**Rear clevis mount for a 40 mm bore pneumatic cylinder**

**Who and why**
- Machine builders whose cylinders drive levers, flaps and gates along an arc. The cylinder's rear end must swing on a fixed eye.
- Sold as a catalogue accessory: 20,000 a year.

**Must fit (ISO 15552, style MP2)**
- Rear cap: spigot 35 mm across and 4 mm high; four M6 threads on a 38 mm square.
- Machine eye: 27.4 to 27.8 mm wide, bore 12 H9, outer radius up to 15 mm.
- Fork opening 28 H14; pivot axis 25 ±0.2 mm from the cap face.
- Width over the fork: 52 mm at most.

**Room and mass**
- No more than 70 mm across, pivot hardware included, wherever it drifts.
- No more than 13 mm beyond the pivot axis, so that the machine's bracket clears.
- No more than 150 g without mounting screws.

**Duty**
- Full cylinder thrust at 16 bar, push and pull, without permanent set.
- Swing of 30° each way, up to one cycle a second.
- Sideways float at the pivot: 2 mm at most.
- No lubrication in service.
- -20 to +80 °C, damp workshop air.

**Service**
- The user must be able to open the pivot on site with common hand tools.

**Cost and maker**
- Factory cost €5 or less, mounting screws included.
- Maker: a pneumatic fittings works. It will pay for one dedicated tool set, allows two clampings per piece for cutting, and has one assembler at a bench press.

The designer's answer:

**What 16 bar does to a fork**

The piston area times the pressure gives π/4 × 40² × 1.6 = 2,010 N. It reverses at every stroke. The rod makes the real pull somewhat smaller, but I take the full force both ways. The mount is fixed to the cylinder, so the force always runs square to the cap, whatever the swing angle. Each side of the fork takes 1,005 N.

In push, the cap presses on the base and the screws carry nothing extra. In pull, everything goes through the four screws, 503 N each, and through the metal over the pivot bore. Pull therefore sizes the fork.

**A 150 g limit and a €5 limit choose the body**

The fork needs about 26 cm³ of metal. In cast iron that is about 185 g before the pin is added, so iron fails on mass. Aluminium comes to about 71 g.

Milling from solid starts with a block of 52 × 52 × 36.5 mm, or 99 cm³, and turns about three quarters of it into chips. A sawn U-shaped extrusion is better, but more than half the length of each lug must still be cut away, and the screw seats milled. At 20,000 a year, one pressure die-casting tool gives the outline, gap, counterbores and screw holes directly. I choose A380, which fills thin sections well, and tumble it without paint.

**Fitting lugs, eye and screws on one base**

An eye of 15 mm radius on an axis at 25 mm leaves 10 mm for the base. I make it 9 mm thick, so the eye has 1 mm to spare. The recess for the spigot is 35.1 mm across and 5 mm deep, which leaves 1 mm above the spigot and 4 mm of floor. A 0.2 mm dimple marks the middle of that floor's upper side.

The screws limit the lugs. A lug of 11.5 mm crown radius, with draft and a 1 mm root blend, reaches 12.7 mm from the centre line. The counterbore rim starts at 13.3 mm. The round crown also keeps the reach beyond the pivot at 11.5 mm through the whole swing.

Each bush is centred 19.4 mm from the middle and the screws stand at 19 mm in the same direction, so pull hardly bends the base across the gap. The section beside the bore is about 2 × 4.5 × 11.5 = 103 mm², so the mean stress is 10 MPa. In the base, 503 N acts 6.3 mm beyond the root blend on a section about 13.8 mm wide and 9 mm thick: about 17 MPa in bending.

**Draft inside a 0.52 mm tolerance**

The die opens along the lugs, so every upright face needs draft. But 28 H14 allows only 28.00 to 28.52 mm. At 0.5° a side, the gap runs from 28.04 mm above the root blend to 28.49 mm below the crown blend. One degree would spread it by 0.9 mm and fail. The alternative is to cast the gap narrow and mill it, which adds a cut to every piece. I accept 0.5° and ask for polished die faces there. Outer faces have 0.8° and cores 3°.

The foot of each lug would be a solid block about 12 mm thick, which cools late and turns porous near the bore. Two pockets, about 4 × 7 mm at the mouth and 13 mm deep, thin it from below. They stop 5 mm short of the bush seat. The 5 mm rib between them feeds the lug from a gate at the mounting face, and facing that surface removes the gate stub.

**Two clampings for the fits**

The first clamping faces the underside, which has 0.4 mm of stock, and mills the recess. That face is then the datum for the second, which drills, chamfers and reams both bush seats in line. The 25 mm axis height depends on one machined face only.

**A pivot that rocks without oil**

A steel pin straight in the aluminium would be cheapest, but it would rock dry under a reversing load and wear the bores. I press a bought wrapped bush, steel-backed with a PTFE lining, into each lug. It is 12 × 14 × 10 mm. The lug is 11.5 mm thick at the pin, so a 12 mm bush would stick out.

The load on the 9.4 mm between the bush's chamfers is about 1,005 / (11.95 × 9.4) = 9 MPa. One cycle sweeps 120°, so the mean sliding speed is 2.09 rad × 6 mm = 13 mm/s. Both are modest for this lining.

The bush is 0.04 mm tight. At +80 °C the aluminium seat outgrows the steel by about 14 × 10 × 10⁻⁶ × 60 = 0.008 mm, so 0.032 mm is left. The loosest pair that the tolerances allow must still be worked out.

**A plain pin and two rings**

The eye fixes the pin at 12 mm nominal; I make it 11.95 mm. Taken as a point load between bush centres 38.9 mm apart, bending is 2,010 × 38.9 / 4 / 167.5 = 117 MPa. Double shear is 9 MPa. Hardened 420 stainless carries this easily, gives the lining a hard surface and needs no plating in damp air.

A headed pin would save one ring, but it needs thicker bar and cannot be ground straight through. A single diameter can: the pin is turned, grooved and parted off in one set-up, hardened, centreless ground and passivated. Bought DIN 471 circlips hold it at both ends, so the user can open either side with circlip pliers.

The grooves are 53 mm apart between inner flanks, which leaves play even if a fork comes out at the full 52 mm. Each bush lies 1.2 mm below the outer lug face, so a ring stops on the lug and never on the bush. It lies 0.3 mm below the inner face, clear of the eye.

**Putting it together**

1. Support each lug from inside and press its bush in from outside. A stepped mandrel sets the 1.2 mm depth.
2. Fit one circlip to the pin and slide the pin through both bushes.
3. Fit the second circlip, check that the pin turns, and pack four M6 × 20 socket screws loose.

On site, 6 N m gives about 5 kN a screw, ten times its share of the pull. Under a 10 mm head on a 6.6 mm hole that presses at about 113 MPa, so the torque should not go much higher.

**Check against the brief**

- **Cap and eye:** met. The eye has at least 0.24 mm of side clearance.
- **52 mm width:** met as drawn, 51.99 mm at the mounting face. That leaves no room for the casting to grow, so the base must be drawn narrower before the die is cut, and the die corrected here too if the first castings come out wide.
- **Opening 28 H14:** met as drawn, with only 0.03 to 0.04 mm spare at either end. The die must be corrected after its first castings. If their scatter alone exceeds that, the gap must be cast narrow and milled.
- **Axis at 25 ±0.2 mm:** met as drawn; to be gauged.
- **70 mm across:** met. The pin is 60 mm long and covers 61.7 mm with its float.
- **13 mm beyond the axis:** met, 11.5 mm.
- **150 g:** met, about 130 g (body 71, pin 52, bushes 6, circlips 1).
- **2,010 N both ways:** nominal static stresses from the thrust are low, 17 MPa at most in the casting. The peak at the bore, with the bush's press fit, must be worked out; permanent set and fatigue of the casting are to be tested.
- **Swing and rate:** nothing in the fork stops 30° each way; wear at one cycle a second is to be tested.
- **Float of 2 mm:** met as drawn, about 1.7 mm with the rings' play in their grooves. It holds while the fork measures at least 51.2 mm where the rings touch; it is drawn at 51.5 mm. But DIN 471's widest groove (1.24 mm) and thinnest ring (0.94 mm) give 2.06 mm, a miss: the grooves must be set closer together, and closer still for the narrower base.
- **No lubrication:** met for the bushes. The pin is not locked to the eye, so it may also turn there; a film of grease at fitting protects that bore only at first. Wear is to be tested; if it shows there, the pin must be locked to the eye.
- **Temperature and damp:** the bush fit as drawn holds at +80 °C; at -20 °C the seat shrinks 0.006 mm more than the bush, against 0.05 mm of pin play; corrosion is to be tested.
- **Opening on site:** met, with circlip pliers.
- **Two clampings:** met.
- **€5:** not costed; all pieces, screws and work must be priced before release. Die casting to size, bought bushes and rings, and a plain pin serve it.

Two weak spots remain. A ring meets the lug only with its ears and about 0.2 mm of its back, which suits drift but not a steady side load; if the buyer expects one, each ring needs a washer, with the grooves spaced to suit. The wall outside each counterbore is only about 1.2 mm thick below its rounded rim and 0.4 mm at the top; it carries no screw load, but a knock can dent it, so the rim needs a smaller blend.

design.py (build123d, millimetres) builds the pieces and their assembly, and ends with product, the parts list, where each made piece names the folder of its shop programs. Its other words: bodies: what moves as one, the first standing still; joins: how the copies of a body hold; joints: a tree, each at 0 in the pose drawn; flexible: thin and springy; stops: copies that meet at the end of a range; order: each copy with the way it comes from, and how far; show: about six seconds of the product at work; stands: false if it is held, hung or bolted down; mounted: what a wall, door or bench holds; part_of: the larger machine; carries: the load of its use; yearly: how many are made in a year; spec: the ratings, loads, sizes and flows of such a product; turn: leaves its place by turning.

FILE: design.py
"""Rear clevis mount, ISO 15552 style MP2, for a pneumatic cylinder of 40 mm bore."""
from math import cos, radians, sin, tan

from build123d import *


# Base: ISO 15552 mounting face, 40 bore
BASE_W = 52
BASE_H = 9
SCREW_PITCH = 38
CORNER_R = (BASE_W - SCREW_PITCH) / 2
COUNTERBORE_D = 11  # at its floor, for ISO 4762 M6
SCREW_HOLE_D = 6.6  # under the head
SCREW_SEAT_Z = 5.5
SCREW_SEAT_R = 0.5  # blend round the head
RECESS_D = 35.1  # 35 H11, over the cylinder's spigot
RECESS_DEPTH = 5
DIMPLE_D = 6
DIMPLE_DEPTH = 0.2
CHAMFER = 0.3

# Fork: ISO 15552 clevis, 40 bore
AXIS_Z = 25
LUG_R = 11.5
GAP = 28.3  # at the pin; 28 H14 from root to crown, as cast
BORE_D = 14  # H7 seat for an ISO 3547 bush
LEAD_IN_D = 14.7
LEAD_IN_ANGLE = 30  # to the axis
ROOT_R = 1
EDGE_R = 0.8

# Die casting
DRAFT = 0.8
CHEEK_DRAFT = 0.5
CORE_DRAFT = 3
STOCK = 0.4  # on machined faces
POCKET_X = 21.5  # two pockets core out the foot of each lug
POCKET_W = 4
POCKET_L = 7
POCKET_DEPTH = 13
RIB_W = 5  # between them; it feeds the lug from the gate
LUG_FACE_X = BASE_W / 2 - (STOCK + AXIS_Z) * tan(radians(DRAFT))  # outer face of a lug, at the pin

# Wrapped dry bush, ISO 3547: its bore as fitted, its butt seam closed
BUSH_ID = 12
BUSH_L = 10  # the longest stock size that lies below both faces of a lug
BUSH_SUNK = 1.2  # under the outer face, set by the step of the press mandrel
BUSH_X = LUG_FACE_X - BUSH_SUNK - BUSH_L  # its inner end
BUSH_TIGHT = 0.04

# Pin, grooved to DIN 471
PIN_D = BUSH_ID - 0.05  # 12 e8
PIN_L = 60
PIN_CHAMFER = 1
GROOVE_SPAN = BASE_W + 1  # between the inner flanks
GROOVE_D = 11.5
GROOVE_W = 1.1

# Circlips DIN 471 12 x 1, as fitted
CLIP_T = 1
CLIP_BACK = 1.8
CLIP_OFFSET = 0.4
CLIP_GAP = 3
CLIP_TURN = -28
EAR_H = 3.3
EAR_SPAN = 9.5
EAR_R = 0.8
EAR_HOLE_D = 1.7
EAR_HOLE_ANGLE = 24

# The pin floats until a circlip meets the drafted outer face of its lug
STOP_X = LUG_FACE_X + (GROOVE_D / 2 + EAR_H) * tan(radians(DRAFT))
END_FLOAT = GROOVE_SPAN - 2 * STOP_X
PIN_X = END_FLOAT / 2

THRUST = 2010  # newtons: the 40 mm piston at 16 bar


def cast_form():
    """What is cast to size: base with facing stock beneath it, lugs, blends, pockets and screw holes."""
    top = AXIS_Z + LUG_R + EDGE_R
    crown_y, crown_z = LUG_R * cos(radians(DRAFT)), AXIS_Z + LUG_R * sin(radians(DRAFT))
    root_y = crown_y + (crown_z - BASE_H) * tan(radians(DRAFT))
    flare = BASE_H * tan(radians(CORE_DRAFT))
    with BuildPart() as form:
        with BuildSketch(Plane.XY.offset(-STOCK)):
            RectangleRounded(BASE_W, BASE_W, CORNER_R)
        extrude(amount=top + STOCK, taper=DRAFT)
        # Outline of base and lugs
        with BuildSketch(Plane.YZ):
            with BuildLine():
                Polyline((-crown_y, crown_z), (-root_y, BASE_H), (root_y, BASE_H), (crown_y, crown_z))
                ThreePointArc((crown_y, crown_z), (0, AXIS_Z + LUG_R), (-crown_y, crown_z))
            make_face()
            Rectangle(2 * BASE_W, 2 * BASE_H)
        extrude(amount=BASE_W, both=True, mode=Mode.INTERSECT)
        # Gap for the eye
        with BuildSketch(Plane.XZ):
            with Locations((0, (BASE_H + top) / 2)):
                mouth = GAP + 2 * (top - AXIS_Z) * tan(radians(CHEEK_DRAFT))
                Trapezoid(mouth, top - BASE_H, 90 - CHEEK_DRAFT, rotation=180)
        extrude(amount=BASE_W, both=True, mode=Mode.SUBTRACT)
        # Blends: inner edges of the lugs, their roots, then the rim all round
        inner = form.edges().filter_by_position(Axis.X, -GAP / 2 - EDGE_R, GAP / 2 + EDGE_R)
        fillet(inner.filter_by_position(Axis.Z, BASE_H + ROOT_R, top), EDGE_R)
        deck = form.faces().filter_by(Plane.XY).sort_by(Axis.Z)[-1]
        fillet(deck.edges().filter_by_position(Axis.Y, -root_y - ROOT_R, root_y + ROOT_R), ROOT_R)
        deck = form.faces().filter_by(Plane.XY).sort_by(Axis.Z)[-1]
        fillet(deck.edges().sort_by(Axis.Y)[0], EDGE_R)
        # Dimple in the middle of the base
        with BuildSketch(Plane.XY.offset(BASE_H)):
            Circle(DIMPLE_D / 2)
        extrude(amount=-DIMPLE_DEPTH, taper=CORE_DRAFT, mode=Mode.SUBTRACT)
        # Pockets under the lugs
        with BuildSketch(Plane.XY.offset(-STOCK)):
            with GridLocations(2 * POCKET_X, RIB_W + POCKET_L, 2, 2):
                SlotOverall(POCKET_L, POCKET_W, rotation=90)
        extrude(amount=POCKET_DEPTH + STOCK, taper=CORE_DRAFT, mode=Mode.SUBTRACT)
        fillet(form.edges(Select.LAST).group_by(Axis.Z)[-1], ROOT_R)
        # Counterbores, cored from above, and screw holes, cored from below
        with Locations((0, 0, SCREW_SEAT_Z)), GridLocations(SCREW_PITCH, SCREW_PITCH, 2, 2):
            Cone(COUNTERBORE_D / 2, COUNTERBORE_D / 2 + flare, BASE_H,
                 align=(Align.CENTER, Align.CENTER, Align.MIN), mode=Mode.SUBTRACT)
            fillet(form.edges(Select.LAST).group_by(Axis.Z)[0], SCREW_SEAT_R)
            Cone(SCREW_HOLE_D / 2 + flare, SCREW_HOLE_D / 2, BASE_H,
                 align=(Align.CENTER, Align.CENTER, Align.MAX), mode=Mode.SUBTRACT)
    return form.part


def make_body():
    with BuildPart() as body:
        add(cast_form())
        # Mounting face and centring recess
        split(bisect_by=Plane.XY)
        with Locations(Plane.YX):
            Hole(RECESS_D / 2, RECESS_DEPTH)
            chamfer(body.edges(Select.LAST).sort_by(Axis.Z)[0], CHAMFER)
        # Bush seats in line, with a lead-in at each outer mouth
        with Locations((0, 0, AXIS_Z)):
            with Locations(Plane.YZ.offset(LUG_FACE_X), Plane.ZY.offset(LUG_FACE_X)):
                CounterSinkHole(BORE_D / 2, LEAD_IN_D / 2, LUG_FACE_X, 2 * LEAD_IN_ANGLE)
    return body.part


def make_pin():
    with BuildPart() as pin:
        Cylinder(PIN_D / 2, PIN_L)
        chamfer(pin.edges().filter_by(GeomType.CIRCLE), PIN_CHAMFER)
        with BuildSketch(Plane.XZ):
            with Locations((PIN_D / 2, 0)):
                with GridLocations(0, GROOVE_SPAN + GROOVE_W, 1, 2):
                    Rectangle(PIN_D - GROOVE_D, GROOVE_W)
        revolve(axis=Axis.Z, mode=Mode.SUBTRACT)
    return pin.part


def make_bush():
    with BuildPart() as bush:
        with BuildSketch():
            Circle((BORE_D + BUSH_TIGHT) / 2)
        extrude(amount=BUSH_L)
        Hole(BUSH_ID / 2)
        chamfer(bush.edges().filter_by(GeomType.CIRCLE), CHAMFER)
    return bush.part


def make_circlip():
    seat_r = GROOVE_D / 2
    with BuildPart() as circlip:
        with BuildSketch() as outline:
            # Ears, then the ring, which tapers toward them
            Circle(seat_r + EAR_H)
            Rectangle(GROOVE_D, EAR_SPAN, align=(Align.MIN, Align.CENTER), mode=Mode.INTERSECT)
            with Locations((-CLIP_OFFSET, 0)):
                Circle(seat_r + CLIP_BACK - CLIP_OFFSET)
            Rectangle(GROOVE_D, CLIP_GAP, align=(Align.MIN, Align.CENTER), mode=Mode.SUBTRACT)
            fillet(outline.vertices().filter_by_position(Axis.X, seat_r / 2, GROOVE_D), EAR_R)
            Circle(seat_r, mode=Mode.SUBTRACT)
            # Holes for the pliers
            with PolarLocations(seat_r + EAR_H / 2, 2, -EAR_HOLE_ANGLE, 2 * EAR_HOLE_ANGLE, endpoint=True):
                Circle(EAR_HOLE_D / 2, mode=Mode.SUBTRACT)
        extrude(amount=CLIP_T)
    return circlip.part


if __name__ == "__main__":
    body, pin, bush, circlip = make_body(), make_pin(), make_bush(), make_circlip()
    assembly = Compound(children=[
        Location((0, 0, 0)) * body,  # Body-1
        Location((BUSH_X, 0, AXIS_Z), (0, 90, 0)) * bush,  # Bush-1
        Location((-BUSH_X, 0, AXIS_Z), (0, -90, 0)) * bush,  # Bush-2
        Location((PIN_X, 0, AXIS_Z), (0, 90, 0)) * pin,  # Pin-1
        Location((PIN_X + GROOVE_SPAN / 2, 0, AXIS_Z), (0, 90, 90 + CLIP_TURN)) * circlip,  # Circlip-1
        Location((PIN_X - GROOVE_SPAN / 2, 0, AXIS_Z), (0, -90, 90 - CLIP_TURN)) * circlip,  # Circlip-2
    ])

product = {
    "name": "Rear clevis mount for a 40 mm pneumatic cylinder",
    "yearly": 20000,
    "part_of": "pneumatic cylinder",
    "stands": False,
    "mounted": ["Body-1"],  # on the rear cap, by four ISO 4762 M6 x 20 that are packed loose
    "pieces": {
        "Body": {"folder": "body", "material": "aluminium A380", "finish": "dull grey cast aluminium"},
        "Pin": {"folder": "pin", "material": "stainless steel 420", "finish": "stainless steel"},
        "Bush": {"bought": "wrapped dry bush ISO 3547 12x14x10, steel-backed PTFE", "material": "steel",
                 "finish": "steel", "grams": 3},
        "Circlip": {"bought": "circlip DIN 471 12x1", "material": "spring steel", "finish": "zinc steel",
                    "grams": 0.5, "flexible": True},
    },
    "bodies": {"fork": ["Body-1", "Bush-1", "Bush-2"], "pin": ["Pin-1", "Circlip-1", "Circlip-2"]},
    "joins": [["Bush-1", "Body-1", "press"], ["Bush-2", "Body-1", "press"],
              ["Circlip-1", "Pin-1", "snap"], ["Circlip-2", "Pin-1", "snap"]],
    # The pin turns without end
    "joints": [{"name": "pivot", "type": "turn-slide", "on": "fork", "moves": "pin",
                "at": [0, 0, AXIS_Z], "axis": [1, 0, 0], "range": {"slide": [-END_FLOAT, 0], "turn": [-180, 180]}}],
    "stops": [{"joint": "pivot.slide", "at": 0, "between": ["Circlip-2", "Body-1"]},
              {"joint": "pivot.slide", "at": -END_FLOAT, "between": ["Circlip-1", "Body-1"]}],
    "order": [
        {"put": ["Body-1"]},
        {"put": ["Bush-1"], "from": [1, 0, 0], "travel": 2 * BUSH_L},
        {"put": ["Bush-2"], "from": [-1, 0, 0], "travel": 2 * BUSH_L},
        {"group": "clipped pin", "steps": [{"put": ["Pin-1"]}, {"put": ["Circlip-1"], "from": [1, 0, 0], "travel": 10}]},
        {"put": ["@clipped pin"], "from": [1, 0, 0], "travel": PIN_L},
        {"put": ["Circlip-2"], "from": [-1, 0, 0], "travel": 10},
    ],
    "show": [{"move": {"pivot.turn": 90}, "seconds": 1.2}, {"move": {"pivot.turn": -90}, "seconds": 2.2},
             {"move": {"pivot.turn": 0}, "seconds": 1.2},
             {"move": {"pivot.slide": -END_FLOAT}, "seconds": 0.7}, {"move": {"pivot.slide": 0}, "seconds": 0.7}],
    "carries": [{"on": ["Pin-1"], "newtons": THRUST, "way": [0, 0, 1]}],
    "spec": {
        "size": [PIN_L, BASE_W, AXIS_Z + LUG_R],
        "grams": 130,  # without the screws
        "mates": [["Body-1", "ISO mounting 40"], ["Body-1", "ISO clevis 40"]],
        "loads": [{"on": "Pin-1", "newtons": THRUST, "way": [0, 0, way], "at": [0, 0, AXIS_Z]} for way in (1, -1)],
    },
}
